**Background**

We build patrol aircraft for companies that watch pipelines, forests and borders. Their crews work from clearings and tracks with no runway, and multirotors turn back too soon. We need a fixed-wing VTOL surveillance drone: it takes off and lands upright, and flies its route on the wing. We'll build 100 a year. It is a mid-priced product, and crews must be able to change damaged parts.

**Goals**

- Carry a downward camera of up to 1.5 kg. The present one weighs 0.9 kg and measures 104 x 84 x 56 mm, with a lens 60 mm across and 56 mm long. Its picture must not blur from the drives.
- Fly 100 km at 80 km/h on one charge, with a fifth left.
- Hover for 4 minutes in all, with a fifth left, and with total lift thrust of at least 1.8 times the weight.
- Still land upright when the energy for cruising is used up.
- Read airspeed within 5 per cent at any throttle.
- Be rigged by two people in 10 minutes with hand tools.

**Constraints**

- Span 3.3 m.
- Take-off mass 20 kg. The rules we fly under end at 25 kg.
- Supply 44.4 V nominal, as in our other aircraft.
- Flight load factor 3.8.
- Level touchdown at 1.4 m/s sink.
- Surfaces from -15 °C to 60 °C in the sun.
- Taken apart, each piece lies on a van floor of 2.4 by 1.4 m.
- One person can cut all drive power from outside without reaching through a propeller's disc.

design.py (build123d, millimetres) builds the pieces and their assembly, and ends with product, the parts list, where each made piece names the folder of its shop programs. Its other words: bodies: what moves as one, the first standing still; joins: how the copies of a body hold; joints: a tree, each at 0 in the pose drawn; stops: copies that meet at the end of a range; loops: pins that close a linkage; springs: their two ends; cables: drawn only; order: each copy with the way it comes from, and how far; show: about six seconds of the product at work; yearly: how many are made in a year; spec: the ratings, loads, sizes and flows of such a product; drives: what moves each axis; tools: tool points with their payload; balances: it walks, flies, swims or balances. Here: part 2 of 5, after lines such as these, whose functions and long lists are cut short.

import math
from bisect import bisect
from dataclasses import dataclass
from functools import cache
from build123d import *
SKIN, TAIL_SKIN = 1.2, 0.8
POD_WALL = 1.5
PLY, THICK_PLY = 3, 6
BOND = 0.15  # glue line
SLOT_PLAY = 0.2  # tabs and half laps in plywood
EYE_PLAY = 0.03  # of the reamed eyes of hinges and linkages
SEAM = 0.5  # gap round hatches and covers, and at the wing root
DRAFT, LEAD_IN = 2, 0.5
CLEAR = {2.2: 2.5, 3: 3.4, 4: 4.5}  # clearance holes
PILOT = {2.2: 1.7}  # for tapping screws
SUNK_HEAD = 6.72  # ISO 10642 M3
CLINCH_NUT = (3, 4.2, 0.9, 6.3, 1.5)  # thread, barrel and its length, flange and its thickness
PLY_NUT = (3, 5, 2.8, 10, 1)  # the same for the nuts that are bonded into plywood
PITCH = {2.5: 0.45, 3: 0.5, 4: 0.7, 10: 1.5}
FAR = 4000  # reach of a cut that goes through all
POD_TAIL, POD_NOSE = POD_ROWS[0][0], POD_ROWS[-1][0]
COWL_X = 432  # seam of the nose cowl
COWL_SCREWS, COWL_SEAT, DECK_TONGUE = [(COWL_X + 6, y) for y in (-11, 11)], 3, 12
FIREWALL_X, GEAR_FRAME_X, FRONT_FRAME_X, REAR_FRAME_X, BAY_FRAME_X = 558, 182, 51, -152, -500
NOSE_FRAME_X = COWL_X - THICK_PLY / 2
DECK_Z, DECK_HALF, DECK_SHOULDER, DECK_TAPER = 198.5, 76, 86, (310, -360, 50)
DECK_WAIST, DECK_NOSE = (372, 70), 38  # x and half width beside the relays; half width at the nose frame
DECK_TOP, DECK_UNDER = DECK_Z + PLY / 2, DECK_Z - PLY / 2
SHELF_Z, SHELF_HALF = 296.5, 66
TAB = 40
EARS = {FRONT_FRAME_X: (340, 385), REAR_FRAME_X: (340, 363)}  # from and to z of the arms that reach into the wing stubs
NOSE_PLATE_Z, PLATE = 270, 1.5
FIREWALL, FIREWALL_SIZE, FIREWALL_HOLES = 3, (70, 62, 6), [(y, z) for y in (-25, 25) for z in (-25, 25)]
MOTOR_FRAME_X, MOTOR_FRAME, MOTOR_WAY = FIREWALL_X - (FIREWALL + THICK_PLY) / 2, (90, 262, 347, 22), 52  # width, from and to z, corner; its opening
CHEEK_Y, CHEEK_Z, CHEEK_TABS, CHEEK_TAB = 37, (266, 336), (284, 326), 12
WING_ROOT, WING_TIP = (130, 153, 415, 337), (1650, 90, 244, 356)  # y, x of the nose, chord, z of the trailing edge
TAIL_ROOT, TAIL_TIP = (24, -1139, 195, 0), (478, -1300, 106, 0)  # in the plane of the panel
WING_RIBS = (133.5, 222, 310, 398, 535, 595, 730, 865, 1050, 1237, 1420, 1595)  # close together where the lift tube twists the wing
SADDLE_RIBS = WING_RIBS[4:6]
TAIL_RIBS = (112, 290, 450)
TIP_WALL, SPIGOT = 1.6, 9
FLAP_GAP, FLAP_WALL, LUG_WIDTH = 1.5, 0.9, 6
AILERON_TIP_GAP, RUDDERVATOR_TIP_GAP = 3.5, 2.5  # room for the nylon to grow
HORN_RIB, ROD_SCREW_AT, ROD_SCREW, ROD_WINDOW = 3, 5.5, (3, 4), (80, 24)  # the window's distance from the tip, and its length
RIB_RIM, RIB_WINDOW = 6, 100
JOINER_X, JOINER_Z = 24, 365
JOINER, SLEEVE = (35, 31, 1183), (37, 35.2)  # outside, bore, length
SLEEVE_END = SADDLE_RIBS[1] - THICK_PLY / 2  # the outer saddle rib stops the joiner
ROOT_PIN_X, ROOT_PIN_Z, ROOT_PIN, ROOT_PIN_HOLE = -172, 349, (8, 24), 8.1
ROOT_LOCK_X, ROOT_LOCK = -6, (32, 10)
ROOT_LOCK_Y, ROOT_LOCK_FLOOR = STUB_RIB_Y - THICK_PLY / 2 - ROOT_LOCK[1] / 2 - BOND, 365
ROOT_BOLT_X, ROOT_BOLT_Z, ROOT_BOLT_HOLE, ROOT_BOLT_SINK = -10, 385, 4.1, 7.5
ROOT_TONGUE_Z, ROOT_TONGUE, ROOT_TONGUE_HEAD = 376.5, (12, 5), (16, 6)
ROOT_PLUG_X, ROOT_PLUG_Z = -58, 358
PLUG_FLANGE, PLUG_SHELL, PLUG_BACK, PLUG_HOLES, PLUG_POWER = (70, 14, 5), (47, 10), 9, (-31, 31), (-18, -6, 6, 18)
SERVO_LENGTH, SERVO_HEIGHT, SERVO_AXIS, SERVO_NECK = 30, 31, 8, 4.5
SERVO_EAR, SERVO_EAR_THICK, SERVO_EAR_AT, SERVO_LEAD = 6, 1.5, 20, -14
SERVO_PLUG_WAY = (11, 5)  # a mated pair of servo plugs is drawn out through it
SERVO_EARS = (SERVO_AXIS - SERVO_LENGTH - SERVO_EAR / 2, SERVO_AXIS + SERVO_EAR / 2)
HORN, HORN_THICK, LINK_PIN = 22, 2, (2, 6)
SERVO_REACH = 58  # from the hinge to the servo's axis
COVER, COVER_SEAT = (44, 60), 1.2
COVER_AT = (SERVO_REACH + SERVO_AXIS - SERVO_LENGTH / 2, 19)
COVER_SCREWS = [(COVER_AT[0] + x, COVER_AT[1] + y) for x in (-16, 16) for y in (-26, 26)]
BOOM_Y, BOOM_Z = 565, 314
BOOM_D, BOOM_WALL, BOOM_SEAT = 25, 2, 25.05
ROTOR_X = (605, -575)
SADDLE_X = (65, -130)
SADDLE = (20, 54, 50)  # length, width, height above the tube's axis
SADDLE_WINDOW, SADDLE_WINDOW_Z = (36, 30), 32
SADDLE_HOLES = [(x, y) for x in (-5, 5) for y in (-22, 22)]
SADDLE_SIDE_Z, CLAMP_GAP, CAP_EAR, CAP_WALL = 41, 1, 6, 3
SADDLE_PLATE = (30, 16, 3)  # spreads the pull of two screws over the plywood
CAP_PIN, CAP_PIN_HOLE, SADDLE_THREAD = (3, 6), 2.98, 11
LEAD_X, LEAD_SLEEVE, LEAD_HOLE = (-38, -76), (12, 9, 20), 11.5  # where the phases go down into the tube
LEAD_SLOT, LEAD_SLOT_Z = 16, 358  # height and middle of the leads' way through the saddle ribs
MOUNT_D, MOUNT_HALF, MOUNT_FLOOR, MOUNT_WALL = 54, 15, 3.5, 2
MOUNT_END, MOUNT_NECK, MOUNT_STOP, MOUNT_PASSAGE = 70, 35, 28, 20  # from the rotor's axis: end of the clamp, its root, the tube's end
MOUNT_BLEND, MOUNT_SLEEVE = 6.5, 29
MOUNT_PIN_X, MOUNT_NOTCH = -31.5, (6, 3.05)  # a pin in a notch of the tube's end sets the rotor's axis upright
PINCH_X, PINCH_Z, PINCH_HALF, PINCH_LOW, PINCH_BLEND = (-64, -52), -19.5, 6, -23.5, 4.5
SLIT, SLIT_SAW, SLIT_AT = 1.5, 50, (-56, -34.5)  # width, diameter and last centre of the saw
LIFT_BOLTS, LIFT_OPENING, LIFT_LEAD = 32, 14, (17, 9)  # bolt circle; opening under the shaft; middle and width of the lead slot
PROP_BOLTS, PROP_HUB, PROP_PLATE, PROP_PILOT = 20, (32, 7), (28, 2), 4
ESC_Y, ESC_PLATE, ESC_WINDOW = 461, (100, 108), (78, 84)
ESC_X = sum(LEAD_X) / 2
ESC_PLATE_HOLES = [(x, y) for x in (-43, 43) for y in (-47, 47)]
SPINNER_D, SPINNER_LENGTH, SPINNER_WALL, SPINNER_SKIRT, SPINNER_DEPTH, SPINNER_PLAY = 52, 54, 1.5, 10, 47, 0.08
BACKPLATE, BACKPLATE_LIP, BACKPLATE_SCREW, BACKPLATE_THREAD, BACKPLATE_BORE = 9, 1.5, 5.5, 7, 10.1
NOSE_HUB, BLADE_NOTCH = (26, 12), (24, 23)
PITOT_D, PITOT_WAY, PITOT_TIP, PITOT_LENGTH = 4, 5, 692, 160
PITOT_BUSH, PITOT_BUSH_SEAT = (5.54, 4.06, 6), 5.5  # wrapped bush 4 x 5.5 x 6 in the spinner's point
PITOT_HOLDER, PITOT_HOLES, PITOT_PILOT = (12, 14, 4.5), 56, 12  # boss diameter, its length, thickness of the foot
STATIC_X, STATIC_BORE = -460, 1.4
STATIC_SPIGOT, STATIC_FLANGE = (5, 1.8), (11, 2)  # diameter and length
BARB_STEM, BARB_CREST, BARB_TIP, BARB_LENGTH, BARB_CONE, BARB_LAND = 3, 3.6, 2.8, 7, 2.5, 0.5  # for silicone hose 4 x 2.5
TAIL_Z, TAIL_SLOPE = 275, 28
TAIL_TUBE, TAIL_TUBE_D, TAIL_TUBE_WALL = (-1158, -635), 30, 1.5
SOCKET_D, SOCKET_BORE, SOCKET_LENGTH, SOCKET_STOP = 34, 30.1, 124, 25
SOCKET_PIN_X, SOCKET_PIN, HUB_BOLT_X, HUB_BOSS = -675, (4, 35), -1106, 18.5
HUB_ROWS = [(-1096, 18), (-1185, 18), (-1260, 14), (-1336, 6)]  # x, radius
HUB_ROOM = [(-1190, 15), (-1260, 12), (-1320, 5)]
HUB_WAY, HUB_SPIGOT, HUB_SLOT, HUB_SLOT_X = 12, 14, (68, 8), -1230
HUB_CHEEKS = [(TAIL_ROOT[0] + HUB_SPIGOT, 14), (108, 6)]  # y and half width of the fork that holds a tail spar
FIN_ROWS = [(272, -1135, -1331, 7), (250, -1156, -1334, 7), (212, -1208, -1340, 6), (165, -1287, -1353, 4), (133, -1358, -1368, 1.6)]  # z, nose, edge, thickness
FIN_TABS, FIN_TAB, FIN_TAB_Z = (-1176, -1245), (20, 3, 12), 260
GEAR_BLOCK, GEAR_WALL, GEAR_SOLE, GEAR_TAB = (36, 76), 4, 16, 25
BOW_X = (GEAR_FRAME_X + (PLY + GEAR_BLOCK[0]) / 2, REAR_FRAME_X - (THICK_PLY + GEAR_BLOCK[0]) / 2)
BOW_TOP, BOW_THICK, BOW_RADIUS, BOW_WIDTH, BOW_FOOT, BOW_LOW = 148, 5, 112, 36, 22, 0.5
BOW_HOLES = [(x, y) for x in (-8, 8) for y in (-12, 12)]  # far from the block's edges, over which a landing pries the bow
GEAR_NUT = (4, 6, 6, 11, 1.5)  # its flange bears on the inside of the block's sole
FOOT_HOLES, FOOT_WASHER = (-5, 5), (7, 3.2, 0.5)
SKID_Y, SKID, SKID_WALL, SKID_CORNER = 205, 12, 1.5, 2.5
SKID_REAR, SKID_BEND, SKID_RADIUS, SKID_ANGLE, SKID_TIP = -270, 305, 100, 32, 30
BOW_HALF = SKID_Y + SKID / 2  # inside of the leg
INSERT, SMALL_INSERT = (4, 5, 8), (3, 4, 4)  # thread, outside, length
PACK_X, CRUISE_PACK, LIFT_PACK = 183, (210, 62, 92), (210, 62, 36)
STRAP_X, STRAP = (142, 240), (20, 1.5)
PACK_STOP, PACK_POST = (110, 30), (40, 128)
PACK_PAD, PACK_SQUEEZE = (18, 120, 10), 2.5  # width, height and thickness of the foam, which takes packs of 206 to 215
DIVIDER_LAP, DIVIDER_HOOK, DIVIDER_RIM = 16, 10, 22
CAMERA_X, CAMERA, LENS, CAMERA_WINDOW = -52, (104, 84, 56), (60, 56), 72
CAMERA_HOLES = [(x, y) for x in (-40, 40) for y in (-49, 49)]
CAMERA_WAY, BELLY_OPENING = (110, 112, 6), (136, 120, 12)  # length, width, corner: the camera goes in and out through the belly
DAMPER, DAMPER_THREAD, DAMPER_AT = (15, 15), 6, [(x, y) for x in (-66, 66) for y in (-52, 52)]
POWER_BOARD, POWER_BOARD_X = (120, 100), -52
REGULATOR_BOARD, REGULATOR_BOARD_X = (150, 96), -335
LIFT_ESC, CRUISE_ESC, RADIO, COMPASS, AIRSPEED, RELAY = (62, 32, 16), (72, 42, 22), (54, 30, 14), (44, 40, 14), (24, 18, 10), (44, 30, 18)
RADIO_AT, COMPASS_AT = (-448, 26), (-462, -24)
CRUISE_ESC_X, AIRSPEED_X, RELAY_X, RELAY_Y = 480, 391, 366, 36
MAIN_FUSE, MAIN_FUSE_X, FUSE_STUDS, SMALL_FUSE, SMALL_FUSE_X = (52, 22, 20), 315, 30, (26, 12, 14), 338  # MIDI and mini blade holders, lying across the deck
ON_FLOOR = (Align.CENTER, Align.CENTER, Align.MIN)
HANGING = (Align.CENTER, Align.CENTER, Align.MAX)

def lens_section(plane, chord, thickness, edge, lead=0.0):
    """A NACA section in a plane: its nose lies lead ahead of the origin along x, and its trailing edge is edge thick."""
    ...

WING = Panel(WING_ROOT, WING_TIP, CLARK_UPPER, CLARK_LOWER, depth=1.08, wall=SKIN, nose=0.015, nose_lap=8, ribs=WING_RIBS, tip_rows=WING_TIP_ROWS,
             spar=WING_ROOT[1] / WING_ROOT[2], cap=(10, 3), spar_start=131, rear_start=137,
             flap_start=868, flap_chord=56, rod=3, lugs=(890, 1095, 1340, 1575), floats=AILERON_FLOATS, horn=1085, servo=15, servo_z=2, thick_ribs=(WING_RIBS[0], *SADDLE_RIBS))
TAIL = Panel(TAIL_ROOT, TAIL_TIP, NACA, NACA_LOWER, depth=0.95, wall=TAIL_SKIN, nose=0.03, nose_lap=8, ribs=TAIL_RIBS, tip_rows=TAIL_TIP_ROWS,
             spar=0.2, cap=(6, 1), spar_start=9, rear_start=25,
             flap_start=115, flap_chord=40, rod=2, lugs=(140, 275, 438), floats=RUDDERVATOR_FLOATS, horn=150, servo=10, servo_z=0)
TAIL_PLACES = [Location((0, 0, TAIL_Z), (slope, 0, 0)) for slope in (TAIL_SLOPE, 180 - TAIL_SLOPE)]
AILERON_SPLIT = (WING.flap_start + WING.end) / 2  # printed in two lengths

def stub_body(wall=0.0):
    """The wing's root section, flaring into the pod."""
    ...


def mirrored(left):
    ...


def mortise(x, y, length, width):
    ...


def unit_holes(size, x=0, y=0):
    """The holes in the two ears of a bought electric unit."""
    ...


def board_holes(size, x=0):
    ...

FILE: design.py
UNITS_ACROSS = [(AIRSPEED, AIRSPEED_X, 0), (SMALL_FUSE, SMALL_FUSE_X, 0), *[(size, x, way * RELAY_Y) for size, x in ((RELAY, RELAY_X), (MAIN_FUSE, MAIN_FUSE_X)) for way in (1, -1)]]
DECK_UNIT_HOLES = [*unit_holes(RADIO, *RADIO_AT), *unit_holes(COMPASS, *COMPASS_AT), *[(x, y) for size, x, middle in UNITS_ACROSS for y, _ in unit_holes(size, middle)]]
PACK_Y = (CRUISE_PACK[1] + PLY + SEAM) / 2
STACK_HALF, STACK_TOP = PACK_Y + CRUISE_PACK[1] / 2, DECK_TOP + CRUISE_PACK[2] + LIFT_PACK[2]
PACK_BAY = CRUISE_PACK[0] + 2 * (PACK_PAD[2] - PACK_SQUEEZE)
STOP_X = [PACK_X + way * (PACK_BAY + THICK_PLY) / 2 for way in (1, -1)]
MOTOR_BOX_X = (NOSE_FRAME_X + MOTOR_FRAME_X) / 2


def make_nose_plate():
    """The floor of the motor box; it cools the cruise controller"""
    with BuildPart() as plate:
        with BuildSketch(Plane.XY.offset(NOSE_PLATE_Z)):
            with Locations((MOTOR_BOX_X, 0)):
                Rectangle(MOTOR_FRAME_X - NOSE_FRAME_X - THICK_PLY, 2 * (CHEEK_Y - BOND) - THICK_PLY)
                Rectangle(MOTOR_FRAME_X - NOSE_FRAME_X + THICK_PLY - 2 * SEAM, TAB)
            with Locations(*unit_holes(CRUISE_ESC, CRUISE_ESC_X)):
                Circle(CLINCH_NUT[1] / 2, mode=Mode.SUBTRACT)
        extrude(amount=PLATE / 2, both=True)
    return plate.part


def make_deck():
    """Carries the packs, the camera and the avionics. The main frames slide on up to its shoulders"""
    front, rear, narrow = DECK_TAPER
    edge = [(COWL_X + DECK_TONGUE, TAB / 2), (COWL_X - THICK_PLY, TAB / 2), (COWL_X - THICK_PLY, DECK_NOSE), DECK_WAIST, (front, DECK_HALF),
            (FRONT_FRAME_X - THICK_PLY / 2, DECK_HALF), (FRONT_FRAME_X - THICK_PLY / 2, DECK_SHOULDER), (REAR_FRAME_X + THICK_PLY / 2, DECK_SHOULDER), (REAR_FRAME_X + THICK_PLY / 2, DECK_HALF),
            (rear, DECK_HALF), (BAY_FRAME_X + PLY / 2, narrow), (BAY_FRAME_X + PLY / 2, TAB / 2), (BAY_FRAME_X - PLY / 2, TAB / 2)]
    with BuildPart() as deck:
        with BuildSketch(Plane.XY.offset(DECK_Z)):
            Polygon(*edge, *[(x, -y) for x, y in reversed(edge)], align=None)
            add([mortise(GEAR_FRAME_X, 0, PLY, TAB), *(mortise(x, 0, THICK_PLY, TAB) for x in STOP_X)], mode=Mode.SUBTRACT)
            add([mortise(x, way * (GEAR_BLOCK[1] - GEAR_WALL) / 2, GEAR_TAB, GEAR_WALL) for x in BOW_X for way in (1, -1)], mode=Mode.SUBTRACT)
            with Locations(*[(x, way * (STACK_HALF + 2)) for x in STRAP_X for way in (1, -1)]):
                Rectangle(STRAP[0] + SEAM, 5, mode=Mode.SUBTRACT)
            with Locations((CAMERA_X, 0)):
                RectangleRounded(*CAMERA_WAY, mode=Mode.SUBTRACT)
                with Locations(*DAMPER_AT):
                    Circle(CLEAR[4] / 2, mode=Mode.SUBTRACT)
            with Locations((REGULATOR_BOARD_X, 0)):
                RectangleRounded(REGULATOR_BOARD[0] - 30, REGULATOR_BOARD[1], 12, mode=Mode.SUBTRACT)
            with Locations(*board_holes(REGULATOR_BOARD, REGULATOR_BOARD_X)):
                Circle(CLEAR[3] / 2, mode=Mode.SUBTRACT)
            with Locations(*DECK_UNIT_HOLES, *COWL_SCREWS):  # bonded nuts: each unit is unscrewed from above, through a hatch
                Circle((PLY_NUT[1] + SLOT_PLAY) / 2, mode=Mode.SUBTRACT)
        extrude(amount=PLY / 2, both=True)
    return deck.part


def make_shelf():
    """Carries the distribution board between the main frames"""
    with BuildPart() as shelf:
        with BuildSketch(Plane.XY.offset(SHELF_Z)):
            with Locations(((FRONT_FRAME_X + REAR_FRAME_X) / 2, 0)):
                Rectangle(FRONT_FRAME_X - REAR_FRAME_X - THICK_PLY, 2 * SHELF_HALF)
                Rectangle(FRONT_FRAME_X - REAR_FRAME_X + THICK_PLY, 2 * TAB)
                RectangleRounded(POWER_BOARD[0] + 40, POWER_BOARD[1] - 46, 15, mode=Mode.SUBTRACT)
            with Locations(*board_holes(POWER_BOARD, POWER_BOARD_X)):
                Circle(CLEAR[3] / 2, mode=Mode.SUBTRACT)
        extrude(amount=PLY / 2, both=True)
    return shelf.part


def make_pack_stop():
    with BuildPart() as stop:
        with BuildSketch(Plane.YZ) as outline:
            Rectangle(*PACK_STOP, align=(Align.CENTER, Align.MIN))
            fillet(outline.vertices().group_by(Axis.Y)[-1], 20)
            Rectangle(*PACK_POST, align=(Align.CENTER, Align.MIN))  # between the packs' plugs
            fillet(outline.vertices().filter_by(lambda v: abs(v.X) < PACK_POST[0] / 2 + 1), 8)
            Rectangle(TAB, 2 * PLY)
            add(mortise(0, PACK_POST[1], PLY, 2 * DIVIDER_LAP), mode=Mode.SUBTRACT)
        extrude(amount=THICK_PLY / 2, both=True)
    return stop.part


def make_pack_divider():
    """Stands on the deck between the packs. It is half-lapped over both stops, and ties them together"""
    with BuildPart() as divider:
        with BuildSketch(Plane.XZ):
            with Locations((0, PACK_POST[1] / 2)):
                Rectangle(PACK_BAY, PACK_POST[1])
                with GridLocations((PACK_BAY - DIVIDER_RIM) / 2, 1, 2, 1):
                    RectangleRounded((PACK_BAY - 3 * DIVIDER_RIM) / 2, PACK_POST[1] - 2 * DIVIDER_RIM, DIVIDER_RIM, mode=Mode.SUBTRACT)
            with Locations((0, PACK_POST[1] - DIVIDER_LAP)):
                RectangleRounded(PACK_BAY + 2 * (THICK_PLY + DIVIDER_HOOK), 2 * DIVIDER_LAP, 4)
            with Locations((0, PACK_POST[1] - 2 * DIVIDER_LAP)), GridLocations(PACK_BAY + THICK_PLY + SLOT_PLAY, 1, 2, 1):
                Rectangle(THICK_PLY + SLOT_PLAY, 2 * DIVIDER_LAP, mode=Mode.SUBTRACT)
        extrude(amount=PLY / 2, both=True)
    return divider.part


def make_pack_pad():
    with BuildPart() as pad:
        with BuildSketch():
            RectangleRounded(*PACK_PAD[:2], 2)
        extrude(amount=PACK_PAD[2])
    return pad.part


def make_camera_tray():
    with BuildPart() as tray:
        with BuildSketch():
            RectangleRounded(2 * DAMPER_AT[-1][0] + DAMPER[0], 2 * DAMPER_AT[-1][1] + DAMPER[0], DAMPER[0] / 2)
            RectangleRounded(CAMERA[0] + 2, CAMERA[1] + 2, 7, mode=Mode.SUBTRACT)
            with Locations(*DAMPER_AT):
                Circle(CLEAR[4] / 2, mode=Mode.SUBTRACT)
            with Locations(*CAMERA_HOLES):
                Circle(CLINCH_NUT[1] / 2, mode=Mode.SUBTRACT)
        extrude(amount=PLATE)
    return tray.part


def make_pitot_holder():
    """Its pilot in the firewall and its reamed bore hold the probe on the motor's axis"""
    boss, length, foot = PITOT_HOLDER
    with BuildPart() as holder:
        with BuildSketch():
            SlotCenterToCenter(PITOT_HOLES, 9)
        extrude(amount=foot)
        Cylinder(boss / 2, length, align=ON_FLOOR)
        Cylinder((PITOT_PILOT - SLOT_PLAY) / 2, FIREWALL - 1, align=HANGING)
        Hole((PITOT_D + EYE_PLAY) / 2)
        with GridLocations(PITOT_HOLES, 1, 2, 1):
            Hole(CLEAR[3] / 2)
    return holder.part


def barb_profile(root):
    """Half of a hose barb's outline as (radius, z), from its root to its tip."""
    tip = root + BARB_LENGTH
    shoulder = tip - BARB_CONE - BARB_LAND
    return [(BARB_STEM / 2, root), (BARB_STEM / 2, shoulder), (BARB_CREST / 2, shoulder), (BARB_CREST / 2, tip - BARB_CONE), (BARB_TIP / 2, tip)]


def make_static_port():
    """Bonded from inside, its face on z = 0 flush with the painted skin. The epoxy fills the chamfer; the bore's mouth stays square and free of paint"""
    root = STATIC_SPIGOT[1] + STATIC_FLANGE[1]
    with BuildPart() as port:
        Cylinder(STATIC_SPIGOT[0] / 2, STATIC_SPIGOT[1], align=ON_FLOOR)
        with Locations((0, 0, root)):
            Cylinder(STATIC_FLANGE[0] / 2, STATIC_FLANGE[1], align=HANGING)
        rims = port.edges().filter_by(GeomType.CIRCLE).sort_by(Axis.Z)
        chamfer([rims[0], rims[-1]], LEAD_IN)
        with BuildSketch(Plane.XZ):
            Polygon((0, root), *barb_profile(root), (0, root + BARB_LENGTH), align=None)
        revolve(axis=Axis.Z)
        Hole(STATIC_BORE / 2)
    return port.part


# ---------------------------------------------------------------- wing and tail panels

def skin_openings(panel, side):
    """What is cut from a skin, seen along z."""
    with BuildSketch() as holes:
        Polygon(*panel.flap_notch(), align=None)
        fillet(holes.vertices(), 2.2)
        if side < 0:
            plane = panel.hinge_plane(panel.horn)
            at = plane.from_local_coords(COVER_AT)
            with Locations((at.X, at.Y)):
                RectangleRounded(COVER[0] + 2 * SEAM, COVER[1] + 2 * SEAM, 3 + SEAM, rotation=math.degrees(math.atan2(plane.x_dir.Y, plane.x_dir.X)))
        if side < 0 and panel is WING:
            with Locations(*[(x, BOOM_Y) for x in SADDLE_X]):
                RectangleRounded(SADDLE[0] + 2, SADDLE[1] + 2, 2.5)
            with Locations(*[(x, BOOM_Y) for x in LEAD_X]):
                Circle(LEAD_SLEEVE[0] / 2 + SEAM)
            with Locations((ESC_X, ESC_Y)):
                RectangleRounded(*ESC_WINDOW, 6)
                with Locations(*ESC_PLATE_HOLES):
                    Circle(2.5)
    return holes.sketch.faces()


@cache
def panel_skin(panel, side):
    with BuildPart() as skin:
        add(panel.skin(side))
        extrude([Pos(0, 0, -FAR / 2) * face for face in skin_openings(panel, side)], amount=FAR, dir=(0, 0, 1), mode=Mode.SUBTRACT)
    return skin.part


def make_left_upper_wing_skin():
    return panel_skin(WING, 1)


def make_left_lower_wing_skin():
    return panel_skin(WING, -1)


def make_right_upper_wing_skin():
    return mirrored(panel_skin(WING, 1))


def make_right_lower_wing_skin():
    return mirrored(panel_skin(WING, -1))


def make_left_upper_tail_skin():
    return panel_skin(TAIL, 1)


def make_left_lower_tail_skin():
    return panel_skin(TAIL, -1)


def make_right_upper_tail_skin():
    return mirrored(panel_skin(TAIL, 1))


def make_right_lower_tail_skin():
    return mirrored(panel_skin(TAIL, -1))


@cache
def nose_piece(panel, is_spar):
    """Spruce along the leading edge: the nose strip, or the spar behind it that backs both seams. x runs along it and z forward"""
    with BuildPart() as piece:
        add(panel.spar_face(panel.nose_x).to_local_coords(panel.body(panel.start, panel.end - SEAM, -BOND if is_spar else panel.wall, 0.3)))
        split(bisect_by=Plane.XY, keep=Keep.BOTTOM if is_spar else Keep.TOP)
        if is_spar:
            split(bisect_by=Plane.XY.offset(-panel.nose_lap))
    return piece.part


def make_left_nose_strip():
    return nose_piece(WING, False)


def make_right_nose_strip():
    return mirrored(nose_piece(WING, False))


def make_left_nose_spar():
    return nose_piece(WING, True)


def make_right_nose_spar():
    return mirrored(nose_piece(WING, True))


def make_tail_nose_strip():
    return nose_piece(TAIL, False)


def make_tail_nose_spar():
    return nose_piece(TAIL, True)


def rib_outline(panel, y, out):
    return Plane.XZ.offset(-y).to_local_coords(Face(panel.section(y, out, 0.94)))


def rib_window(y, front, rear):
    with BuildSketch() as opening:
        Polygon(*[(x, WING.height(x, y, side) - side * RIB_RIM) for x, side in ((rear, -1), (front, -1), (front, 1), (rear, 1))], align=None)
        fillet(opening.vertices(), 4)
    return opening.sketch


def root_openings(tongue_play):
    """What the stub rib and the root rib share: sleeve, pin, tongue and connector"""
    with BuildSketch() as holes:
        add(mortise(ROOT_BOLT_X, ROOT_TONGUE_Z, *(size + tongue_play for size in ROOT_TONGUE)))
        for x, z, d in ((JOINER_X, JOINER_Z, SLEEVE[0] + SLOT_PLAY), (ROOT_PIN_X, ROOT_PIN_Z, ROOT_PIN_HOLE), *[(ROOT_PLUG_X + x, ROOT_PLUG_Z, CLEAR[3]) for x in PLUG_HOLES]):
            with Locations((x, z)):
                Circle(d / 2)
        with Locations((ROOT_PLUG_X, ROOT_PLUG_Z)):
            RectangleRounded(PLUG_SHELL[0] + SEAM, PLUG_SHELL[1] + SEAM, 2)
        add(rib_window(WING.start, 120, 62))
    return holes.sketch


# Both faces are countersunk for the connector's screws, so that one rib serves left and right.
ROOT_SINKS = [Plane((ROOT_PLUG_X + x, way * THICK_PLY / 2, ROOT_PLUG_Z), z_dir=(0, way, 0)) for x in PLUG_HOLES for way in (1, -1)]


def make_stub_rib():
    with BuildPart() as rib:
        with BuildSketch(Plane.XZ):
            add(rib_outline(WING, WING_ROOT[0], SKIN - POD_WALL - BOND))
            add(root_openings(2 * SEAM), mode=Mode.SUBTRACT)
            add([mortise(x, (low + high) / 2, THICK_PLY, (high - low) / 2) for x, (low, high) in EARS.items()], mode=Mode.SUBTRACT)
        extrude(amount=THICK_PLY / 2, both=True)
        with Locations(*ROOT_SINKS):
            CounterSinkHole(CLEAR[3] / 2, SUNK_HEAD / 2, PLY, 90)
    return rib.part


def make_root_tongue():
    """Its head is bonded behind the root rib; the root bolt goes through its eye"""
    head = WING_RIBS[0] + THICK_PLY / 2 - ROOT_LOCK_Y
    with BuildPart() as tongue:
        with BuildSketch():
            Circle(ROOT_TONGUE[0] / 2)
            Rectangle(ROOT_TONGUE[0], head, align=(Align.CENTER, Align.MIN))
            with Locations((0, head)):
                RectangleRounded(*ROOT_TONGUE_HEAD, 1, align=(Align.CENTER, Align.MIN))
            Circle(ROOT_BOLT_HOLE / 2, mode=Mode.SUBTRACT)
        extrude(amount=ROOT_TONGUE[1] / 2, both=True)
    return tongue.part


@cache
def make_left_root_lock():
    """Bonded behind the stub rib, flush with the skin. The bolt that keeps the wing on goes down through it from outside."""
    with BuildPart() as lock:
        with BuildSketch(Plane.XY.offset(ROOT_LOCK_FLOOR)):
            with Locations((ROOT_LOCK_X, ROOT_LOCK_Y)):
                SlotOverall(*ROOT_LOCK)
        extrude(amount=ROOT_LOCK[0])
        add(stub_body(), mode=Mode.INTERSECT)
        with Locations((JOINER_X, ROOT_LOCK_Y, JOINER_Z)):
            Cylinder(SLEEVE[0] / 2 + BOND, ROOT_LOCK[0], rotation=(90, 0, 0), mode=Mode.SUBTRACT)
        with Locations((ROOT_BOLT_X, ROOT_LOCK_Y, ROOT_TONGUE_Z)):
            Box(ROOT_TONGUE[0] + 2 * SEAM, ROOT_LOCK[0], ROOT_TONGUE[1] + 2 * SEAM, mode=Mode.SUBTRACT)
            Cylinder(INSERT[1] / 2, ROOT_LOCK[0], align=HANGING, mode=Mode.SUBTRACT)
        with Locations((ROOT_BOLT_X, ROOT_LOCK_Y, ROOT_BOLT_Z)):
            Hole(ROOT_BOLT_HOLE / 2 + BOND / 2)
            Cylinder(ROOT_BOLT_SINK / 2, ROOT_LOCK[0], align=ON_FLOOR, mode=Mode.SUBTRACT)
    return lock.part


def make_right_root_lock():
    return mirrored(make_left_root_lock())


def crossing(line, width, thickness):
    """How wide a slot in a plate of that thickness must be for a spar or rib of that width that crosses it aslant."""
    slope = abs(line(1) - line(0))
    return width * math.hypot(1, slope) + thickness * slope + SLOT_PLAY


def panel_rib(panel, y):
    """Half-lapped over the main web, notched for the caps, with a tab in the rear spar"""
    thickness, spar, rear = panel.rib_thickness(y), panel.spar_x(y), panel.rear_spar_x(y)
    nose, chord, _ = panel.station(y)
    is_root, holds_saddles = y == WING_RIBS[0], y in SADDLE_RIBS
    with BuildPart() as rib:
        with BuildSketch(Plane.XZ):
            add(rib_outline(panel, y + thickness / 2, -BOND))
            split(bisect_by=Plane.YZ.offset(panel.nose_back(y + thickness / 2)), keep=Keep.BOTTOM)
            with Locations((spar, panel.middle(spar, y).Z + SLOT_PLAY / 2)):
                Rectangle(crossing(panel.spar_x, PLY, thickness), chord, align=(Align.CENTER, Align.MAX), mode=Mode.SUBTRACT)
            for side in (1, -1):
                with Locations((spar, panel.spar_edge(panel.spar_x, y, side, panel.cap[0]).Z)):
                    Rectangle(crossing(panel.spar_x, panel.cap[0], thickness), 2 * panel.cap[1] + SLOT_PLAY, mode=Mode.SUBTRACT)
            if is_root:
                add(root_openings(0), mode=Mode.SUBTRACT)
            else:
                with Locations((rear + crossing(panel.rear_spar_x, PLY, thickness) / 2 - SLOT_PLAY / 2, panel.middle(rear, y).Z)):
                    Rectangle(chord, chord, align=(Align.MAX, Align.CENTER), mode=Mode.SUBTRACT)
                    Rectangle(2 * PLY, panel.tab)
            if panel is TAIL:
                with Locations((rear + SERVO_REACH + SERVO_LEAD - 8 if y < panel.horn else (spar + rear) / 2, 0)):
                    SlotOverall(chord / 6, 5, mode=Mode.SUBTRACT)
            elif not is_root:
                if y < SLEEVE_END:
                    with Locations((JOINER_X, JOINER_Z)):
                        Circle((SLEEVE[0] + SLOT_PLAY) / 2, mode=Mode.SUBTRACT)
                if holds_saddles:
                    with Locations(*[(x + dx, BOOM_Z + SADDLE_SIDE_Z) for x in SADDLE_X for dx, _ in SADDLE_HOLES[::2]]):
                        Circle(CLEAR[4] / 2, mode=Mode.SUBTRACT)
                    with Locations((sum(LEAD_X) / 2, LEAD_SLOT_Z)):
                        SlotCenterToCenter(LEAD_X[0] - LEAD_X[1], LEAD_SLOT, mode=Mode.SUBTRACT)
                else:
                    post = max(spar - 12 - RIB_WINDOW, rear + 12)
                    add(rib_window(y, spar - 12, post), mode=Mode.SUBTRACT)
                    add(rib_window(y, nose - chord / 10, JOINER_X + 28 if y < SLEEVE_END else spar + 12), mode=Mode.SUBTRACT)
                    if post - rear > 45:
                        add(rib_window(y, post - 8, rear + 12), mode=Mode.SUBTRACT)
        extrude(amount=thickness / 2, both=True)
        if is_root:
            with Locations(*ROOT_SINKS):
                CounterSinkHole(CLEAR[3] / 2, SUNK_HEAD / 2, PLY, 90)
    return rib.part


def make_wing_rib(number):
    return panel_rib(WING, WING_RIBS[number - 1])


def make_tail_rib(number):
    return panel_rib(TAIL, TAIL_RIBS[number - 1])


def along_spar(panel, line, point):
    """A point as it lies on the face of a spar."""
    local = panel.spar_plane(line).to_local_coords(point)
    return local.X, local.Z

def main_web(panel):
    line, (width, cap) = panel.spar_x, panel.cap
    low, high = ([along_spar(panel, line, p - Vector(0, 0, side * cap)) for p in panel.spar_ends(line, side, width)] for side in (-1, 1))
    with BuildPart() as web:
        with BuildSketch(Plane.XZ):
            Polygon(*low, *reversed(high), align=None)
            for y in panel.ribs:
                with Locations(along_spar(panel, line, panel.middle(line(y), y))):
                    Rectangle(crossing(line, panel.rib_thickness(y), PLY), FAR, align=(Align.CENTER, Align.MIN), mode=Mode.SUBTRACT)
        extrude(amount=PLY / 2, both=True)
    return web.part


def rear_spar(panel):
    line = panel.rear_spar_x
    low, high = ([along_spar(panel, line, p) for p in panel.spar_ends(line, side, PLY)] for side in (-1, 1))
    with BuildPart() as spar:
        with BuildSketch(Plane.XZ):
            Polygon(*low, *reversed(high), align=None)
            for y in panel.ribs:
                if y > panel.rear_start:
                    add(mortise(*along_spar(panel, line, panel.middle(line(y), y)), crossing(line, panel.rib_thickness(y), PLY) - SLOT_PLAY, panel.tab), mode=Mode.SUBTRACT)
            add([mortise(*along_spar(panel, line, panel.hinge(y)), LUG_WIDTH, panel.tab) for y in panel.lugs], mode=Mode.SUBTRACT)
        extrude(amount=PLY / 2, both=True)
    return spar.part


def make_wing_web():
    return main_web(WING)


def make_tail_web():
    return main_web(TAIL)


def make_wing_rear_spar():
    return rear_spar(WING)


def make_tail_rear_spar():
    return rear_spar(TAIL)


def make_spar_cap(panel):
    a, b = panel.spar_ends(panel.spar_x, 1, panel.cap[0])
    with BuildPart() as cap:
        Box(math.floor((b - a).length) - 1, *panel.cap)
    return cap.part


def hinge_lug(panel):
    reach = (panel.rear_spar_x(0) - panel.hinge_x(0)) * panel.hinge_plane(0).x_dir.X - PLY / 2
    eye = panel.rod + 0.5
    with BuildPart() as lug:
        with BuildSketch(Plane.XZ):
            Circle(eye)
            Rectangle(reach, 2 * eye, align=(Align.MIN, Align.CENTER))
            Rectangle(reach + PLY, panel.tab, align=(Align.MIN, Align.CENTER))
            Circle((panel.rod + EYE_PLAY) / 2, mode=Mode.SUBTRACT)
        extrude(amount=LUG_WIDTH / 2, both=True)
        chamfer(lug.edges().filter_by(GeomType.CIRCLE).group_by(SortBy.RADIUS)[0], LEAD_IN)
    return lug.part


def make_aileron_lug():
    return hinge_lug(WING)


def make_ruddervator_lug():
    return hinge_lug(TAIL)


def flap_body(panel, y0, y1, wall=0.0):
    """A round nose on the hinge and two straight flanks to the trailing edge."""
    sections = []
    for y in (y0, y1):
        nose, chord, z = panel.station(y)
        hinge, radius, edge = panel.hinge(y), panel.flap_radius(y) - wall, Vector(nose - chord, y, z)
        edge, lip = (edge + (hinge - edge) / 8, Vector(0, 0, SEAM)) if wall else (edge, Vector(0, 0, panel.wall))
        top, bottom = hinge + Vector(0, 0, radius), hinge - Vector(0, 0, radius)
        corners = [bottom, edge - lip, edge + lip, top]
        sections.append(Wire([Edge.make_three_point_arc(top, hinge + Vector(radius, 0, 0), bottom), *map(Edge.make_line, corners, corners[1:])]))
    return Solid.make_loft(sections, ruled=True)


@cache
def flap(panel, y0, y1):
    """A hollow control surface, slotted for the hinge lugs. Its horn stands on a full rib, next to a lug."""
    lugs = [(panel.hinge_plane(y), play) for y, play in zip(panel.lugs, panel.floats) if y0 < y < y1]
    horns = [panel.hinge_plane(panel.horn)] if y0 < panel.horn < y1 else []
    slot, bore = panel.rod + 1.5, panel.rod / 2 + BOND
    with BuildPart() as room:
        add(flap_body(panel, y0 + 2, y1 - 2, FLAP_WALL))
        for place, play in lugs + [(horn, 0) for horn in horns]:
            with Locations(place), Locations((-slot - 1.5, 0)):
                Box(panel.flap_chord, 3 * LUG_WIDTH + 2 * play, panel.flap_chord, align=(Align.MIN, Align.CENTER, Align.CENTER), mode=Mode.SUBTRACT)
        for horn in horns:
            with Locations(horn):
                Box(3 * panel.flap_chord, HORN_RIB, panel.flap_chord, mode=Mode.SUBTRACT)
    with BuildPart() as surface:
        add(flap_body(panel, y0, y1))
        add(room.part, mode=Mode.SUBTRACT)
        for lug, play in lugs:
            with Locations(lug), Locations((-slot, 0)):
                Box(panel.flap_chord, LUG_WIDTH + SEAM + 2 * play, panel.flap_chord, align=(Align.MIN, Align.CENTER, Align.CENTER), mode=Mode.SUBTRACT)
        for horn in horns:
            root = FLAP_WALL + SEAM - panel.flap_radius(panel.horn)
            with BuildSketch(Plane(horn * Rot(90, 0, 0))):
                Polygon((0, root), (-16, root + 1.5), (-3, -HORN), (3, -HORN), align=None)
                with Locations((0, -HORN)):
                    Circle(3.2)
                    Circle((LINK_PIN[0] + EYE_PLAY) / 2, mode=Mode.SUBTRACT)
            extrude(amount=HORN_THICK / 2, both=True)
            with Locations(horn * Pos(0, panel.rod_screw, ROD_SCREW[1] / 2)):  # the rod goes in dry, and a set screw holds it: core hole, tapped M3
                Cylinder((ROD_SCREW[0] - PITCH[3]) / 2, HORN, align=HANGING, mode=Mode.SUBTRACT)
        with Locations(panel.hinge_plane(y0)):
            Cylinder(bore, FAR, rotation=(90, 0, 0), mode=Mode.SUBTRACT)
        for lug, play in lugs:
            with Locations(lug), Locations((0, 1.5 * LUG_WIDTH + play), (0, -(LUG_WIDTH + SEAM) / 2 - play)):
                Cone(bore - LEAD_IN, bore + 2 * LEAD_IN, 4 * LEAD_IN, rotation=(-90, 0, 0), align=HANGING, mode=Mode.SUBTRACT)
        if y1 != AILERON_SPLIT:  # pliers draw the rod out through the tip from this window in the underside
            with BuildSketch(panel.hinge_plane(panel.end - ROD_WINDOW[0])):
                SlotOverall(ROD_WINDOW[1], 2 * panel.rod + 1, rotation=90)
            extrude(amount=-HORN, mode=Mode.SUBTRACT)
        with Locations(panel.hinge_plane(y0), panel.hinge_plane(y1)), Locations((-8, 0)):  # the powder runs out here
            Cylinder(2.2, 10, rotation=(90, 0, 0), mode=Mode.SUBTRACT)
        if AILERON_SPLIT in (y0, y1):  # a peg carries the torque from one length to the next
            with Locations(panel.hinge_plane(AILERON_SPLIT) * Pos(-24, 2.5, -3.5)):
                if y1 == AILERON_SPLIT:
                    Box(14, 8, 4)
                else:
                    Box(14 + SLOT_PLAY, 12, 4 + SLOT_PLAY, mode=Mode.SUBTRACT)
    return surface.part


def make_left_inner_aileron():
    return flap(WING, WING.flap_start + FLAP_GAP, AILERON_SPLIT)


def make_left_outer_aileron():
    return flap(WING, AILERON_SPLIT, WING.end - AILERON_TIP_GAP)


def make_left_ruddervator():
    return flap(TAIL, TAIL.flap_start + FLAP_GAP, TAIL.end - RUDDERVATOR_TIP_GAP)


def make_right_inner_aileron():
    return mirrored(make_left_inner_aileron())


def make_right_outer_aileron():
    return mirrored(make_left_outer_aileron())


def make_right_ruddervator():
    return mirrored(make_left_ruddervator())


@cache
def panel_tip(panel):
    """A tip, hollow on the wing and solid on the tail, with a spigot that goes between the skins."""
    with BuildPart() as tip:
        add(Solid.make_loft([panel.section(y, panel.wall, rounding=rest) for y, *rest in panel.tip_rows]))
        add(panel.core(panel.end - SPIGOT, panel.end + 1, 0.52))
        if panel is WING:
            rows = [(panel.end + TIP_WALL, 0, 0, 0.99), *panel.tip_rows[1:3]]
            add(Solid.make_loft([panel.section(y, panel.wall - TIP_WALL, 0.9, rest) for y, *rest in rows]), mode=Mode.SUBTRACT)
            add(panel.core(panel.end - 2 * SPIGOT, panel.end + 2 * TIP_WALL, 0.5, TIP_WALL), mode=Mode.SUBTRACT)
        with Locations(panel.hinge_plane(panel.end)):  # way for the hinge rod
            Cylinder((panel.rod + SEAM) / 2, 2 * panel.flap_chord, rotation=(90, 0, 0), mode=Mode.SUBTRACT)
    return tip.part


def make_left_wing_tip():
    return panel_tip(WING)


def make_right_wing_tip():
    return mirrored(panel_tip(WING))


def make_tail_tip():
    return panel_tip(TAIL)


@cache
def servo_frame(panel):
    """Bonded on the lower skin round its window"""
    plane = panel.hinge_plane(panel.horn)
    with BuildPart() as frame:
        with BuildSketch(plane.offset(panel.servo_z + 9)):
            with Locations(COVER_AT):
                RectangleRounded(COVER[0] + 9, COVER[1] + 9, 6)
        extrude(amount=-SERVO_LENGTH)
        add(panel.body(panel.start, panel.end, -BOND, 0.9), mode=Mode.INTERSECT)
        with BuildSketch(plane.offset(panel.cover_z)):
            with Locations(COVER_AT):
                RectangleRounded(COVER[0] + 2 * SEAM, COVER[1] + 2 * SEAM, 3 + SEAM)
        extrude(amount=-SERVO_LENGTH, mode=Mode.SUBTRACT)
        with Locations(plane):
            with Locations((COVER_AT[0], (SERVO_HEIGHT + SEAM) / 2)):
                Box(SERVO_LENGTH + SEAM, SERVO_HEIGHT + 2 * SERVO_NECK, 2 * SERVO_LENGTH, mode=Mode.SUBTRACT)
            with Locations((COVER_AT[0], SERVO_EAR_AT, panel.servo_z + SERVO_EAR_THICK / 2)):
                Box(SERVO_LENGTH + 2 * SERVO_EAR + SEAM, SERVO_EAR + 1, SERVO_LENGTH, align=HANGING, mode=Mode.SUBTRACT)
            with Locations(*COVER_SCREWS, *[(SERVO_REACH + x, SERVO_EAR_AT) for x in SERVO_EARS]):
                Cylinder(PILOT[2.2] / 2, 2 * SERVO_LENGTH, mode=Mode.SUBTRACT)
            with Locations((SERVO_REACH + SERVO_LEAD, 0, panel.servo_z)):
                Box(SERVO_PLUG_WAY[0], SERVO_LENGTH, SERVO_PLUG_WAY[1], align=(Align.CENTER, Align.MAX, Align.CENTER), mode=Mode.SUBTRACT)
    return frame.part


@cache
def servo_cover(panel):
    plane = panel.hinge_plane(panel.horn)
    with BuildPart() as cover:
        with BuildSketch(plane.offset(panel.cover_z)):
            with Locations(COVER_AT):
                RectangleRounded(*COVER, 3)
            with Locations((SERVO_REACH, 0)):
                SlotOverall(22, 2 * HORN_THICK, mode=Mode.SUBTRACT)
            with Locations(*COVER_SCREWS):
                Circle(CLEAR[2.2] / 2, mode=Mode.SUBTRACT)
        extrude(amount=-SERVO_LENGTH)
        add(panel.body(panel.start, panel.end, panel.wall), mode=Mode.INTERSECT)
        with Locations(plane.offset(panel.cover_z - COVER_SEAT)), Locations(*COVER_SCREWS):
            Cylinder(2.5, SERVO_LENGTH, align=HANGING, mode=Mode.SUBTRACT)
    return cover.part


def make_left_wing_servo_frame():
    return servo_frame(WING)


def make_right_wing_servo_frame():
    return mirrored(servo_frame(WING))


def make_left_tail_servo_frame():
    return servo_frame(TAIL)


def make_right_tail_servo_frame():
    return mirrored(servo_frame(TAIL))


def make_left_wing_servo_cover():
    return servo_cover(WING)


def make_right_wing_servo_cover():
    return mirrored(servo_cover(WING))


def make_left_tail_servo_cover():
    return servo_cover(TAIL)


def make_right_tail_servo_cover():
    return mirrored(servo_cover(TAIL))


def make_controller_frame():
    with BuildPart() as frame:
        with BuildSketch():
            RectangleRounded(*ESC_PLATE, 4)
            RectangleRounded(*ESC_WINDOW, 6, mode=Mode.SUBTRACT)
            with Locations(*ESC_PLATE_HOLES):
                Circle((PLY_NUT[1] + SLOT_PLAY) / 2, mode=Mode.SUBTRACT)
        extrude(amount=THICK_PLY)
    return frame.part


def make_controller_plate():
    """Lies in the airstream under the wing and cools two lift controllers"""
    with BuildPart() as plate:
        with BuildSketch():
            RectangleRounded(*ESC_PLATE, 7)
            with Locations(*ESC_PLATE_HOLES, *ESC_HOLES):
                Circle(CLEAR[3] / 2, mode=Mode.SUBTRACT)
        extrude(amount=-PLATE)
    return plate.part


ESC_THREADS = [(way * (LIFT_ESC[0] / 2 - 6), 0) for way in (-1, 1)]
ESC_HOLES = [(x - ESC_X, y) for x in LEAD_X for y, _ in ESC_THREADS]


# ---------------------------------------------------------------- tail tube and hub

def about_tail_tube(rows):
    with BuildPart() as body:
        with BuildSketch(Plane.XY.offset(TAIL_Z)):
            Polygon((rows[0][0], 0), *rows, (rows[-1][0], 0), align=None)
        revolve(axis=Axis((0, 0, TAIL_Z), (1, 0, 0)))
    return body.part


def tail_spigot():
    """Fills the root of a tail panel from spar to spar, and runs out along the main spar"""
    stations = (TAIL_ROOT[0] - 1, HUB_CHEEKS[0][0])
    front = [*[(TAIL.nose_x(y), y) for y in stations], *[(TAIL.spar_x(y) + half, y) for y, half in HUB_CHEEKS]]
    rear = [*[(TAIL.rear_spar_x(y) + PLY / 2 + BOND, y) for y in stations], *[(TAIL.spar_x(y) - half, y) for y, half in HUB_CHEEKS]]
    with BuildPart() as spigot:
        with BuildSketch():
            Polygon(*front, *reversed(rear), align=None)
        extrude(amount=TAIL_TUBE_D, both=True)
        add(TAIL.core(1, TAIL_RIBS[0], 0.9), mode=Mode.INTERSECT)
    return spigot.part


def make_tail_hub():
    """Bonded and cross-bolted on the end of the tail tube, with the roots of both panels."""
    spar, spigot = TAIL.spar_plane(TAIL.spar_x), tail_spigot()
    cap_low = TAIL.spar_edge(TAIL.spar_x, TAIL_RIBS[0], 1, TAIL.cap[0]).Z - TAIL.cap[1]
    socket_start, socket_half = along_spar(TAIL, TAIL.spar_x, TAIL.spar_ends(TAIL.spar_x, 1, TAIL.cap[0])[0])
    with BuildPart() as hub:
        add(about_tail_tube(HUB_ROWS))
        for place in TAIL_PLACES:
            add(place * TAIL.body(1, TAIL_ROOT[0], SKIN))
            add(place * spigot)
        with Locations((HUB_BOLT_X, 0, TAIL_Z)):
            Cylinder(5, 2 * HUB_BOSS)
            Hole(CLEAR[4] / 2)
        add(about_tail_tube(HUB_ROOM), mode=Mode.SUBTRACT)
        with Locations(*[(x, 0, FIN_TAB_Z) for x in FIN_TABS]):
            Box(*(size + 2 * BOND for size in FIN_TAB), mode=Mode.SUBTRACT)
        bore, mouth = TAIL_TUBE_D / 2 + 0.1, HUB_ROWS[0][0]
        add(about_tail_tube([(mouth, bore + 0.8), (mouth - 0.8, bore), (TAIL_TUBE[0], bore), (TAIL_TUBE[0], HUB_WAY / 2), (HUB_ROOM[0][0] - 1, HUB_WAY / 2)]), mode=Mode.SUBTRACT)
        with Locations(*TAIL_PLACES):
            with Locations(spar * Pos(socket_start - BOND + TAIL_RIBS[0] / 2, 0, 0)):  # slot for the web, grooves for the caps
                Box(TAIL_RIBS[0], PLY + 2 * BOND, 2 * socket_half, mode=Mode.SUBTRACT)
                with Locations(*[(0, 0, side * (socket_half + cap_low) / 2) for side in (1, -1)]):
                    Box(TAIL_RIBS[0], TAIL.cap[0] + SLOT_PLAY, socket_half - cap_low + SLOT_PLAY, mode=Mode.SUBTRACT)
            with Locations((HUB_SLOT_X, HUB_SLOT[1], 0)):  # way for the servo lead
                Box(HUB_SLOT[0], 3 * HUB_SPIGOT, HUB_SLOT[1], align=(Align.CENTER, Align.MIN, Align.CENTER), mode=Mode.SUBTRACT)
    return hub.part


def make_lower_fin():
    with BuildPart() as fin:
        add(Solid.make_loft([lens_section(Plane.XY.offset(z), nose - edge, thick, 1, nose) for z, nose, edge, thick in FIN_ROWS]))
        add(about_tail_tube([(x, radius + BOND) for x, radius in HUB_ROWS]), mode=Mode.SUBTRACT)
        with Locations(*[(x, 0, FIN_TAB_Z) for x in FIN_TABS]):
            Box(*FIN_TAB)
    return fin.part


def make_tube(outside, bore, length):
    with BuildPart() as tube:
        with BuildSketch():
            Circle(outside / 2)
            Circle(bore / 2, mode=Mode.SUBTRACT)
        extrude(amount=length)
    return tube.part


def drilled_tube(outside, wall, ends, holes):
    """A tube along x; holes: x, diameter, and 1 for the upper wall or -1 for the lower."""
    with BuildPart() as tube:
        with BuildSketch(Plane.YZ.offset(ends[0])):
            Circle(outside / 2)
            Circle(outside / 2 - wall, mode=Mode.SUBTRACT)
        extrude(amount=ends[1] - ends[0])
        for x, d, side in holes:
            with Locations((x, 0, side * outside / 2)):
                Cylinder(d / 2, outside / 2, mode=Mode.SUBTRACT)
    return tube.part


TAIL_TUBE_HOLES = [(x, 4.1, side) for x in (SOCKET_PIN_X, HUB_BOLT_X) for side in (1, -1)]
LIFT_TUBE = (ROTOR_X[1] + MOUNT_STOP, ROTOR_X[0] - MOUNT_STOP)
LIFT_TUBE_HOLES = [*[(x, CAP_PIN[0] + 0.1, -1) for x in SADDLE_X], *[(x, LEAD_HOLE, 1) for x in LEAD_X]]


def make_tail_tube():
    return drilled_tube(TAIL_TUBE_D, TAIL_TUBE_WALL, TAIL_TUBE, TAIL_TUBE_HOLES)


def make_tail_socket():
    """z runs forward from the pod's tail end"""
    depth = TAIL_TUBE[1] - POD_TAIL
    with BuildPart() as socket:
        Cylinder(SOCKET_D / 2, SOCKET_LENGTH, align=ON_FLOOR)
        Hole(SOCKET_STOP / 2)
        Cylinder(SOCKET_BORE / 2, depth, align=ON_FLOOR, mode=Mode.SUBTRACT)
        chamfer(socket.edges().group_by(Axis.Z)[0], LEAD_IN)
        with Locations((0, 0, SOCKET_PIN_X - POD_TAIL)):
            Cylinder(TAIL_TUBE_HOLES[0][1] / 2, 2 * SOCKET_D, rotation=(0, 90, 0), mode=Mode.SUBTRACT)
    return socket.part


# ---------------------------------------------------------------- lift tubes

def make_lift_tube():
    with BuildPart() as tube:
        add(drilled_tube(BOOM_D, BOOM_WALL, LIFT_TUBE, LIFT_TUBE_HOLES))
        with BuildSketch():
            with Locations(*[(x, 0) for x in LIFT_TUBE]):
                SlotOverall(2 * MOUNT_NOTCH[0], MOUNT_NOTCH[1])
        extrude(amount=-BOOM_D, mode=Mode.SUBTRACT)
    return tube.part


def saddle_profile():
    with BuildSketch(Plane.YZ) as profile:
        with Locations((0, CLAMP_GAP / 2)):
            Rectangle(SADDLE[1], SADDLE[2] - CLAMP_GAP / 2, align=(Align.CENTER, Align.MIN))
        Circle(BOOM_D / 2, mode=Mode.SUBTRACT)
        fillet(profile.vertices(), 1)
        with Locations((0, SADDLE_WINDOW_Z)):
            RectangleRounded(*SADDLE_WINDOW, 4.5, mode=Mode.SUBTRACT)
    return profile.sketch


def make_saddle():
    """Bonded and screwed between two ribs; it reaches through the lower skin"""
    with BuildPart() as saddle:
        extrude(saddle_profile(), amount=SADDLE[0] / 2, both=True)
        with Locations(*[(x, y, CLAMP_GAP / 2) for x, y in SADDLE_HOLES]):
            Cylinder(2, SADDLE_THREAD, align=ON_FLOOR, mode=Mode.SUBTRACT)  # M4
            Cylinder(1.65, SADDLE_THREAD + 3, align=ON_FLOOR, mode=Mode.SUBTRACT)
        with Locations(*[(x, 0, SADDLE_SIDE_Z) for x, _ in SADDLE_HOLES[::2]]):
            Cylinder(2, SADDLE[1], rotation=(90, 0, 0), mode=Mode.SUBTRACT)  # M4
    return saddle.part


def make_saddle_plate():
    with BuildPart() as plate:
        with BuildSketch():
            RectangleRounded(*SADDLE_PLATE[:2], 3)
            with Locations(*[(x, 0) for x, _ in SADDLE_HOLES[::2]]):
                Circle(CLEAR[4] / 2, mode=Mode.SUBTRACT)
        extrude(amount=SADDLE_PLATE[2])
    return plate.part


def cap_profile():
    with BuildSketch(Plane.YZ) as profile:
        Circle(BOOM_D / 2 + CAP_WALL)
        Rectangle(SADDLE[1], 2 * CAP_EAR + CLAMP_GAP)
        fillet(profile.vertices().filter_by(lambda v: abs(v.X) < SADDLE[1] / 2 - 1), 4.2)
        with Locations((0, -CLAMP_GAP / 2)):
            Rectangle(FAR, FAR, align=(Align.CENTER, Align.MIN), mode=Mode.SUBTRACT)
        Circle(BOOM_D / 2, mode=Mode.SUBTRACT)
        fillet(profile.vertices().filter_by(lambda v: v.Y > -CLAMP_GAP or abs(v.X) > SADDLE[1] / 2 - 1), 1)
    return profile.sketch


def make_saddle_cap():
    with BuildPart() as cap:
        extrude(cap_profile(), amount=SADDLE[0] / 2, both=True)
        with Locations(*SADDLE_HOLES):
            Hole(CLEAR[4] / 2)
        Hole(CAP_PIN_HOLE / 2)  # the pin that keeps the tube from turning is pressed in
    return cap.part


def mount_plan(length):
    with BuildSketch() as plan:
        Circle(MOUNT_D / 2)
        Rectangle(length, 2 * MOUNT_HALF, align=(Align.MAX, Align.CENTER))
        fillet(plan.vertices().filter_by(lambda v: -MOUNT_D / 2 < v.X < 0), MOUNT_BLEND)
    return plan.sketch


def mount_clamp():
    with BuildSketch(Plane.YZ.offset(-MOUNT_END)) as profile:
        Circle(MOUNT_SLEEVE / 2)
        Rectangle(2 * PINCH_HALF, -PINCH_LOW, align=(Align.CENTER, Align.MAX))
        fillet(profile.vertices().filter_by(lambda v: PINCH_LOW + 1 < v.Y < -1), PINCH_BLEND)
    return profile.sketch


def mount_opening():
    with BuildSketch() as opening:  # under the shaft, and for the phases
        Circle(LIFT_OPENING / 2)
        with Locations((-LIFT_LEAD[0] / 2, 0)):
            SlotCenterToCenter(*LIFT_LEAD)
    return opening.sketch


def make_motor_mount():
    """A cup under the motor and a slit clamp on the tube's end. The origin is where the two axes cross."""
    with BuildPart() as mount:
        extrude(mount_plan(MOUNT_NECK), amount=MOUNT_HALF, both=True)
        extrude(mount_clamp(), amount=MOUNT_END - MOUNT_NECK, dir=(1, 0, 0))
        with Locations((0, 0, MOUNT_HALF - MOUNT_FLOOR)):
            Cylinder(MOUNT_D / 2 - MOUNT_WALL, MOUNT_D, align=HANGING, mode=Mode.SUBTRACT)
        extrude(mount_opening(), amount=MOUNT_D, mode=Mode.SUBTRACT)
        with PolarLocations(LIFT_BOLTS / 2, 4, 45):
            Hole(CLEAR[4] / 2)
        with Locations(Plane.YZ.offset(-MOUNT_END)):
            Cylinder(BOOM_SEAT / 2, MOUNT_END - MOUNT_STOP, align=ON_FLOOR, mode=Mode.SUBTRACT)
            Cylinder(MOUNT_PASSAGE / 2, MOUNT_END, align=ON_FLOOR, mode=Mode.SUBTRACT)
            Cone(BOOM_SEAT / 2 + LEAD_IN, BOOM_SEAT / 2 - LEAD_IN, 2 * LEAD_IN, align=ON_FLOOR, mode=Mode.SUBTRACT)
        with BuildSketch(Plane.XZ):
            with Locations((SLIT_AT[0] - SLIT_SAW / 2, SLIT_AT[1])):
                SlotCenterToCenter(SLIT_SAW, SLIT_SAW)
        extrude(amount=SLIT / 2, both=True, mode=Mode.SUBTRACT)
        with Locations((MOUNT_PIN_X, 0)):
            Cylinder(CAP_PIN_HOLE / 2, MOUNT_HALF, align=HANGING, mode=Mode.SUBTRACT)
        with Locations(*[Location((x, 0, PINCH_Z), (-90, 0, 0)) for x in PINCH_X]):
            Cylinder(CLEAR[3] / 2, PINCH_HALF, align=ON_FLOOR, mode=Mode.SUBTRACT)
            Cylinder(1.5, PINCH_HALF, align=HANGING, mode=Mode.SUBTRACT)  # M3
    return mount.part


def make_propeller_plate():
    with BuildPart() as plate:
        with BuildSketch():
            Circle(PROP_PLATE[0] / 2)
            Circle(CLEAR[PROP_PILOT] / 2, mode=Mode.SUBTRACT)
            with PolarLocations(PROP_BOLTS / 2, 4, 45):
                Circle(CLEAR[3] / 2, mode=Mode.SUBTRACT)
        extrude(amount=PROP_PLATE[1])
    return plate.part


# ---------------------------------------------------------------- spinner

SPINNER_BORE = SPINNER_D - 2 * SPINNER_WALL
OGIVE = ((SPINNER_LENGTH - SPINNER_SKIRT) ** 2 + (SPINNER_D / 2 - PITOT_D) ** 2) / (SPINNER_D - 2 * PITOT_D)  # radius of the spinner's flank
SPINNER_FLOOR_R = SPINNER_D / 2 - OGIVE + math.sqrt((OGIVE - SPINNER_WALL) ** 2 - (SPINNER_DEPTH - SPINNER_SKIRT) ** 2)


def make_spinner():
    with BuildPart() as spinner:
        with BuildSketch(Plane.XZ):
            with BuildLine():
                skirt = Polyline((SPINNER_BORE / 2, SPINNER_SKIRT), (SPINNER_BORE / 2, 0), (SPINNER_D / 2, 0), (SPINNER_D / 2, SPINNER_SKIRT))
                tip = Polyline((PITOT_D, SPINNER_LENGTH), (PITOT_BUSH_SEAT / 2, SPINNER_LENGTH), (PITOT_BUSH_SEAT / 2, SPINNER_DEPTH), (SPINNER_FLOOR_R, SPINNER_DEPTH))
                RadiusArc(skirt @ 1, tip @ 0, -OGIVE)
                RadiusArc(skirt @ 0, tip @ 1, SPINNER_WALL - OGIVE)
            make_face()
        revolve(axis=Axis.Z)
        Box(2 * SPINNER_D, *BLADE_NOTCH, align=ON_FLOOR, mode=Mode.SUBTRACT)
        with Locations((0, 0, BACKPLATE_SCREW - BACKPLATE_LIP)):
            Cylinder(CLEAR[3] / 2, 2 * SPINNER_D, rotation=(90, 0, 0), mode=Mode.SUBTRACT)
    return spinner.part


def make_spinner_backplate():
    with BuildPart() as plate:
        Cylinder(SPINNER_D / 2, BACKPLATE_LIP, align=ON_FLOOR)
        Cylinder((SPINNER_BORE - SPINNER_PLAY) / 2, BACKPLATE, align=ON_FLOOR)
        chamfer(plate.edges().group_by(Axis.Z)[-1], LEAD_IN)
        Hole(BACKPLATE_BORE / 2)
        with Locations(*[Location((0, way * SPINNER_BORE / 2, BACKPLATE_SCREW), (way * 90, 0, 0)) for way in (1, -1)]):
            Cylinder(1.5, BACKPLATE_THREAD, align=ON_FLOOR, mode=Mode.SUBTRACT)  # M3
            Cylinder(1.25, BACKPLATE_THREAD + 2, align=ON_FLOOR, mode=Mode.SUBTRACT)
    return plate.part


# ---------------------------------------------------------------- landing gear

def make_gear_block():
    """Stands through the belly and leads the bow's load into the deck"""
    height = DECK_UNDER - BOW_TOP
    with BuildPart() as block:
        with BuildSketch():
            RectangleRounded(*GEAR_BLOCK, 5)
        extrude(amount=height)
        with BuildSketch(Plane.XY.offset(GEAR_SOLE)):
            RectangleRounded(*(size - 2 * GEAR_WALL for size in GEAR_BLOCK), 2)
        extrude(amount=height, mode=Mode.SUBTRACT)
        with Locations((0, 0, height)), GridLocations(1, GEAR_BLOCK[1] - GEAR_WALL, 1, 2):
            Box(GEAR_TAB, GEAR_WALL, PLY - SEAM, align=ON_FLOOR)
        with Locations(*[(x, y, GEAR_SOLE) for x, y in BOW_HOLES]):
            CounterBoreHole(CLEAR[4] / 2, GEAR_NUT[1] / 2 + BOND, GEAR_NUT[2] + SEAM)
    return block.part


def bow_width(z):
    return BOW_FOOT + (BOW_WIDTH - BOW_FOOT) * min((z - BOW_LOW) / (BOW_TOP - BOW_THICK - BOW_LOW), 1)


def make_gear_bow():
    with BuildPart() as bow:
        with BuildSketch(Plane.YZ):
            RectangleRounded(2 * (BOW_HALF + BOW_THICK), 2 * BOW_TOP, BOW_RADIUS + BOW_THICK)
            RectangleRounded(2 * BOW_HALF, 2 * (BOW_TOP - BOW_THICK), BOW_RADIUS, mode=Mode.SUBTRACT)
        extrude(amount=BOW_WIDTH, both=True)
        with BuildSketch(Plane.XZ):
            edge = [(bow_width(z) / 2, z) for z in (BOW_LOW, BOW_TOP - BOW_THICK - 1, BOW_TOP + 1)]
            Polygon(*edge, *[(-x, z) for x, z in reversed(edge)], align=None)
            with Locations(*[(x, SKID / 2) for x in FOOT_HOLES]):
                Circle(CLEAR[3] / 2, mode=Mode.SUBTRACT)
        extrude(amount=FAR, both=True, mode=Mode.INTERSECT)
        with Locations(*BOW_HOLES):
            Hole(CLEAR[4] / 2)
    return bow.part


def skid_path():
    with BuildLine(Plane.XZ) as path:
        Line((SKID_REAR, SKID / 2), (SKID_BEND, SKID / 2))
        rise = CenterArc((SKID_BEND, SKID / 2 + SKID_RADIUS), SKID_RADIUS, -90, SKID_ANGLE)
        Line(rise @ 1, rise @ 1 + rise % 1 * SKID_TIP)
    return path.wire()


def make_skid():
    with BuildPart() as skid:
        with BuildSketch(Plane.YZ.offset(SKID_REAR)):
            with Locations((0, SKID / 2)):
                RectangleRounded(SKID, SKID, SKID_CORNER)
                RectangleRounded(SKID - 2 * SKID_WALL, SKID - 2 * SKID_WALL, SKID_CORNER - SKID_WALL, mode=Mode.SUBTRACT)
        sweep(path=skid_path())
        with Locations(*[(x + dx, 0, SKID / 2) for x in BOW_X for dx in FOOT_HOLES]):
            Cylinder(CLEAR[3] / 2, 2 * SKID, rotation=(90, 0, 0), mode=Mode.SUBTRACT)
    return skid.part


# ---------------------------------------------------------------- bought: drives

MOTOR_BASE, MOTOR_TOP, BEARING_WIDTH = 5, 7, 5  # thickness of the base; room of the bell's top and seat
BEARING_OUTSIDE = {12: 21, 10: 19}  # 6801-2Z and 6800-2Z


def make_motor_base(motor, bolts):
    diameter, height, _, shaft = motor
    with BuildPart() as base:
        with BuildSketch():
            Circle(diameter / 2 - 1)
            with PolarLocations(diameter / 2, 3, 0):
                Circle(diameter / 8, mode=Mode.SUBTRACT)
            with PolarLocations(bolts / 2, 4, 45):
                Circle(2, mode=Mode.SUBTRACT)  # M4
        extrude(amount=MOTOR_BASE)
        Cylinder(BEARING_OUTSIDE[shaft] / 2 + 2, height - MOTOR_TOP, align=ON_FLOOR)
        Hole(BEARING_OUTSIDE[shaft] / 2 - 1.5)
        with Locations(*[(0, 0, z) for z in bearing_heights(motor)]):
            Cylinder(BEARING_OUTSIDE[shaft] / 2, BEARING_WIDTH, align=ON_FLOOR, mode=Mode.SUBTRACT)
    return base.part


def bearing_heights(motor):
    return 0, motor[1] - MOTOR_TOP - BEARING_WIDTH


def make_motor_bearing(motor):
    return make_tube(BEARING_OUTSIDE[motor[3]], motor[3] + 0.06, BEARING_WIDTH)


def make_motor_stator(motor, teeth):
    _, height, diameter, shaft = motor
    with BuildPart() as stator:
        with BuildSketch(Plane.XY.offset(MOTOR_BASE + 3)):
            Circle(diameter / 2)
            Circle(BEARING_OUTSIDE[shaft] / 2 + 2, mode=Mode.SUBTRACT)
            with PolarLocations(diameter / 2, teeth):
                Rectangle(diameter / 3, 2, mode=Mode.SUBTRACT)
        extrude(amount=height - MOTOR_TOP - MOTOR_BASE - 4)
    return stator.part
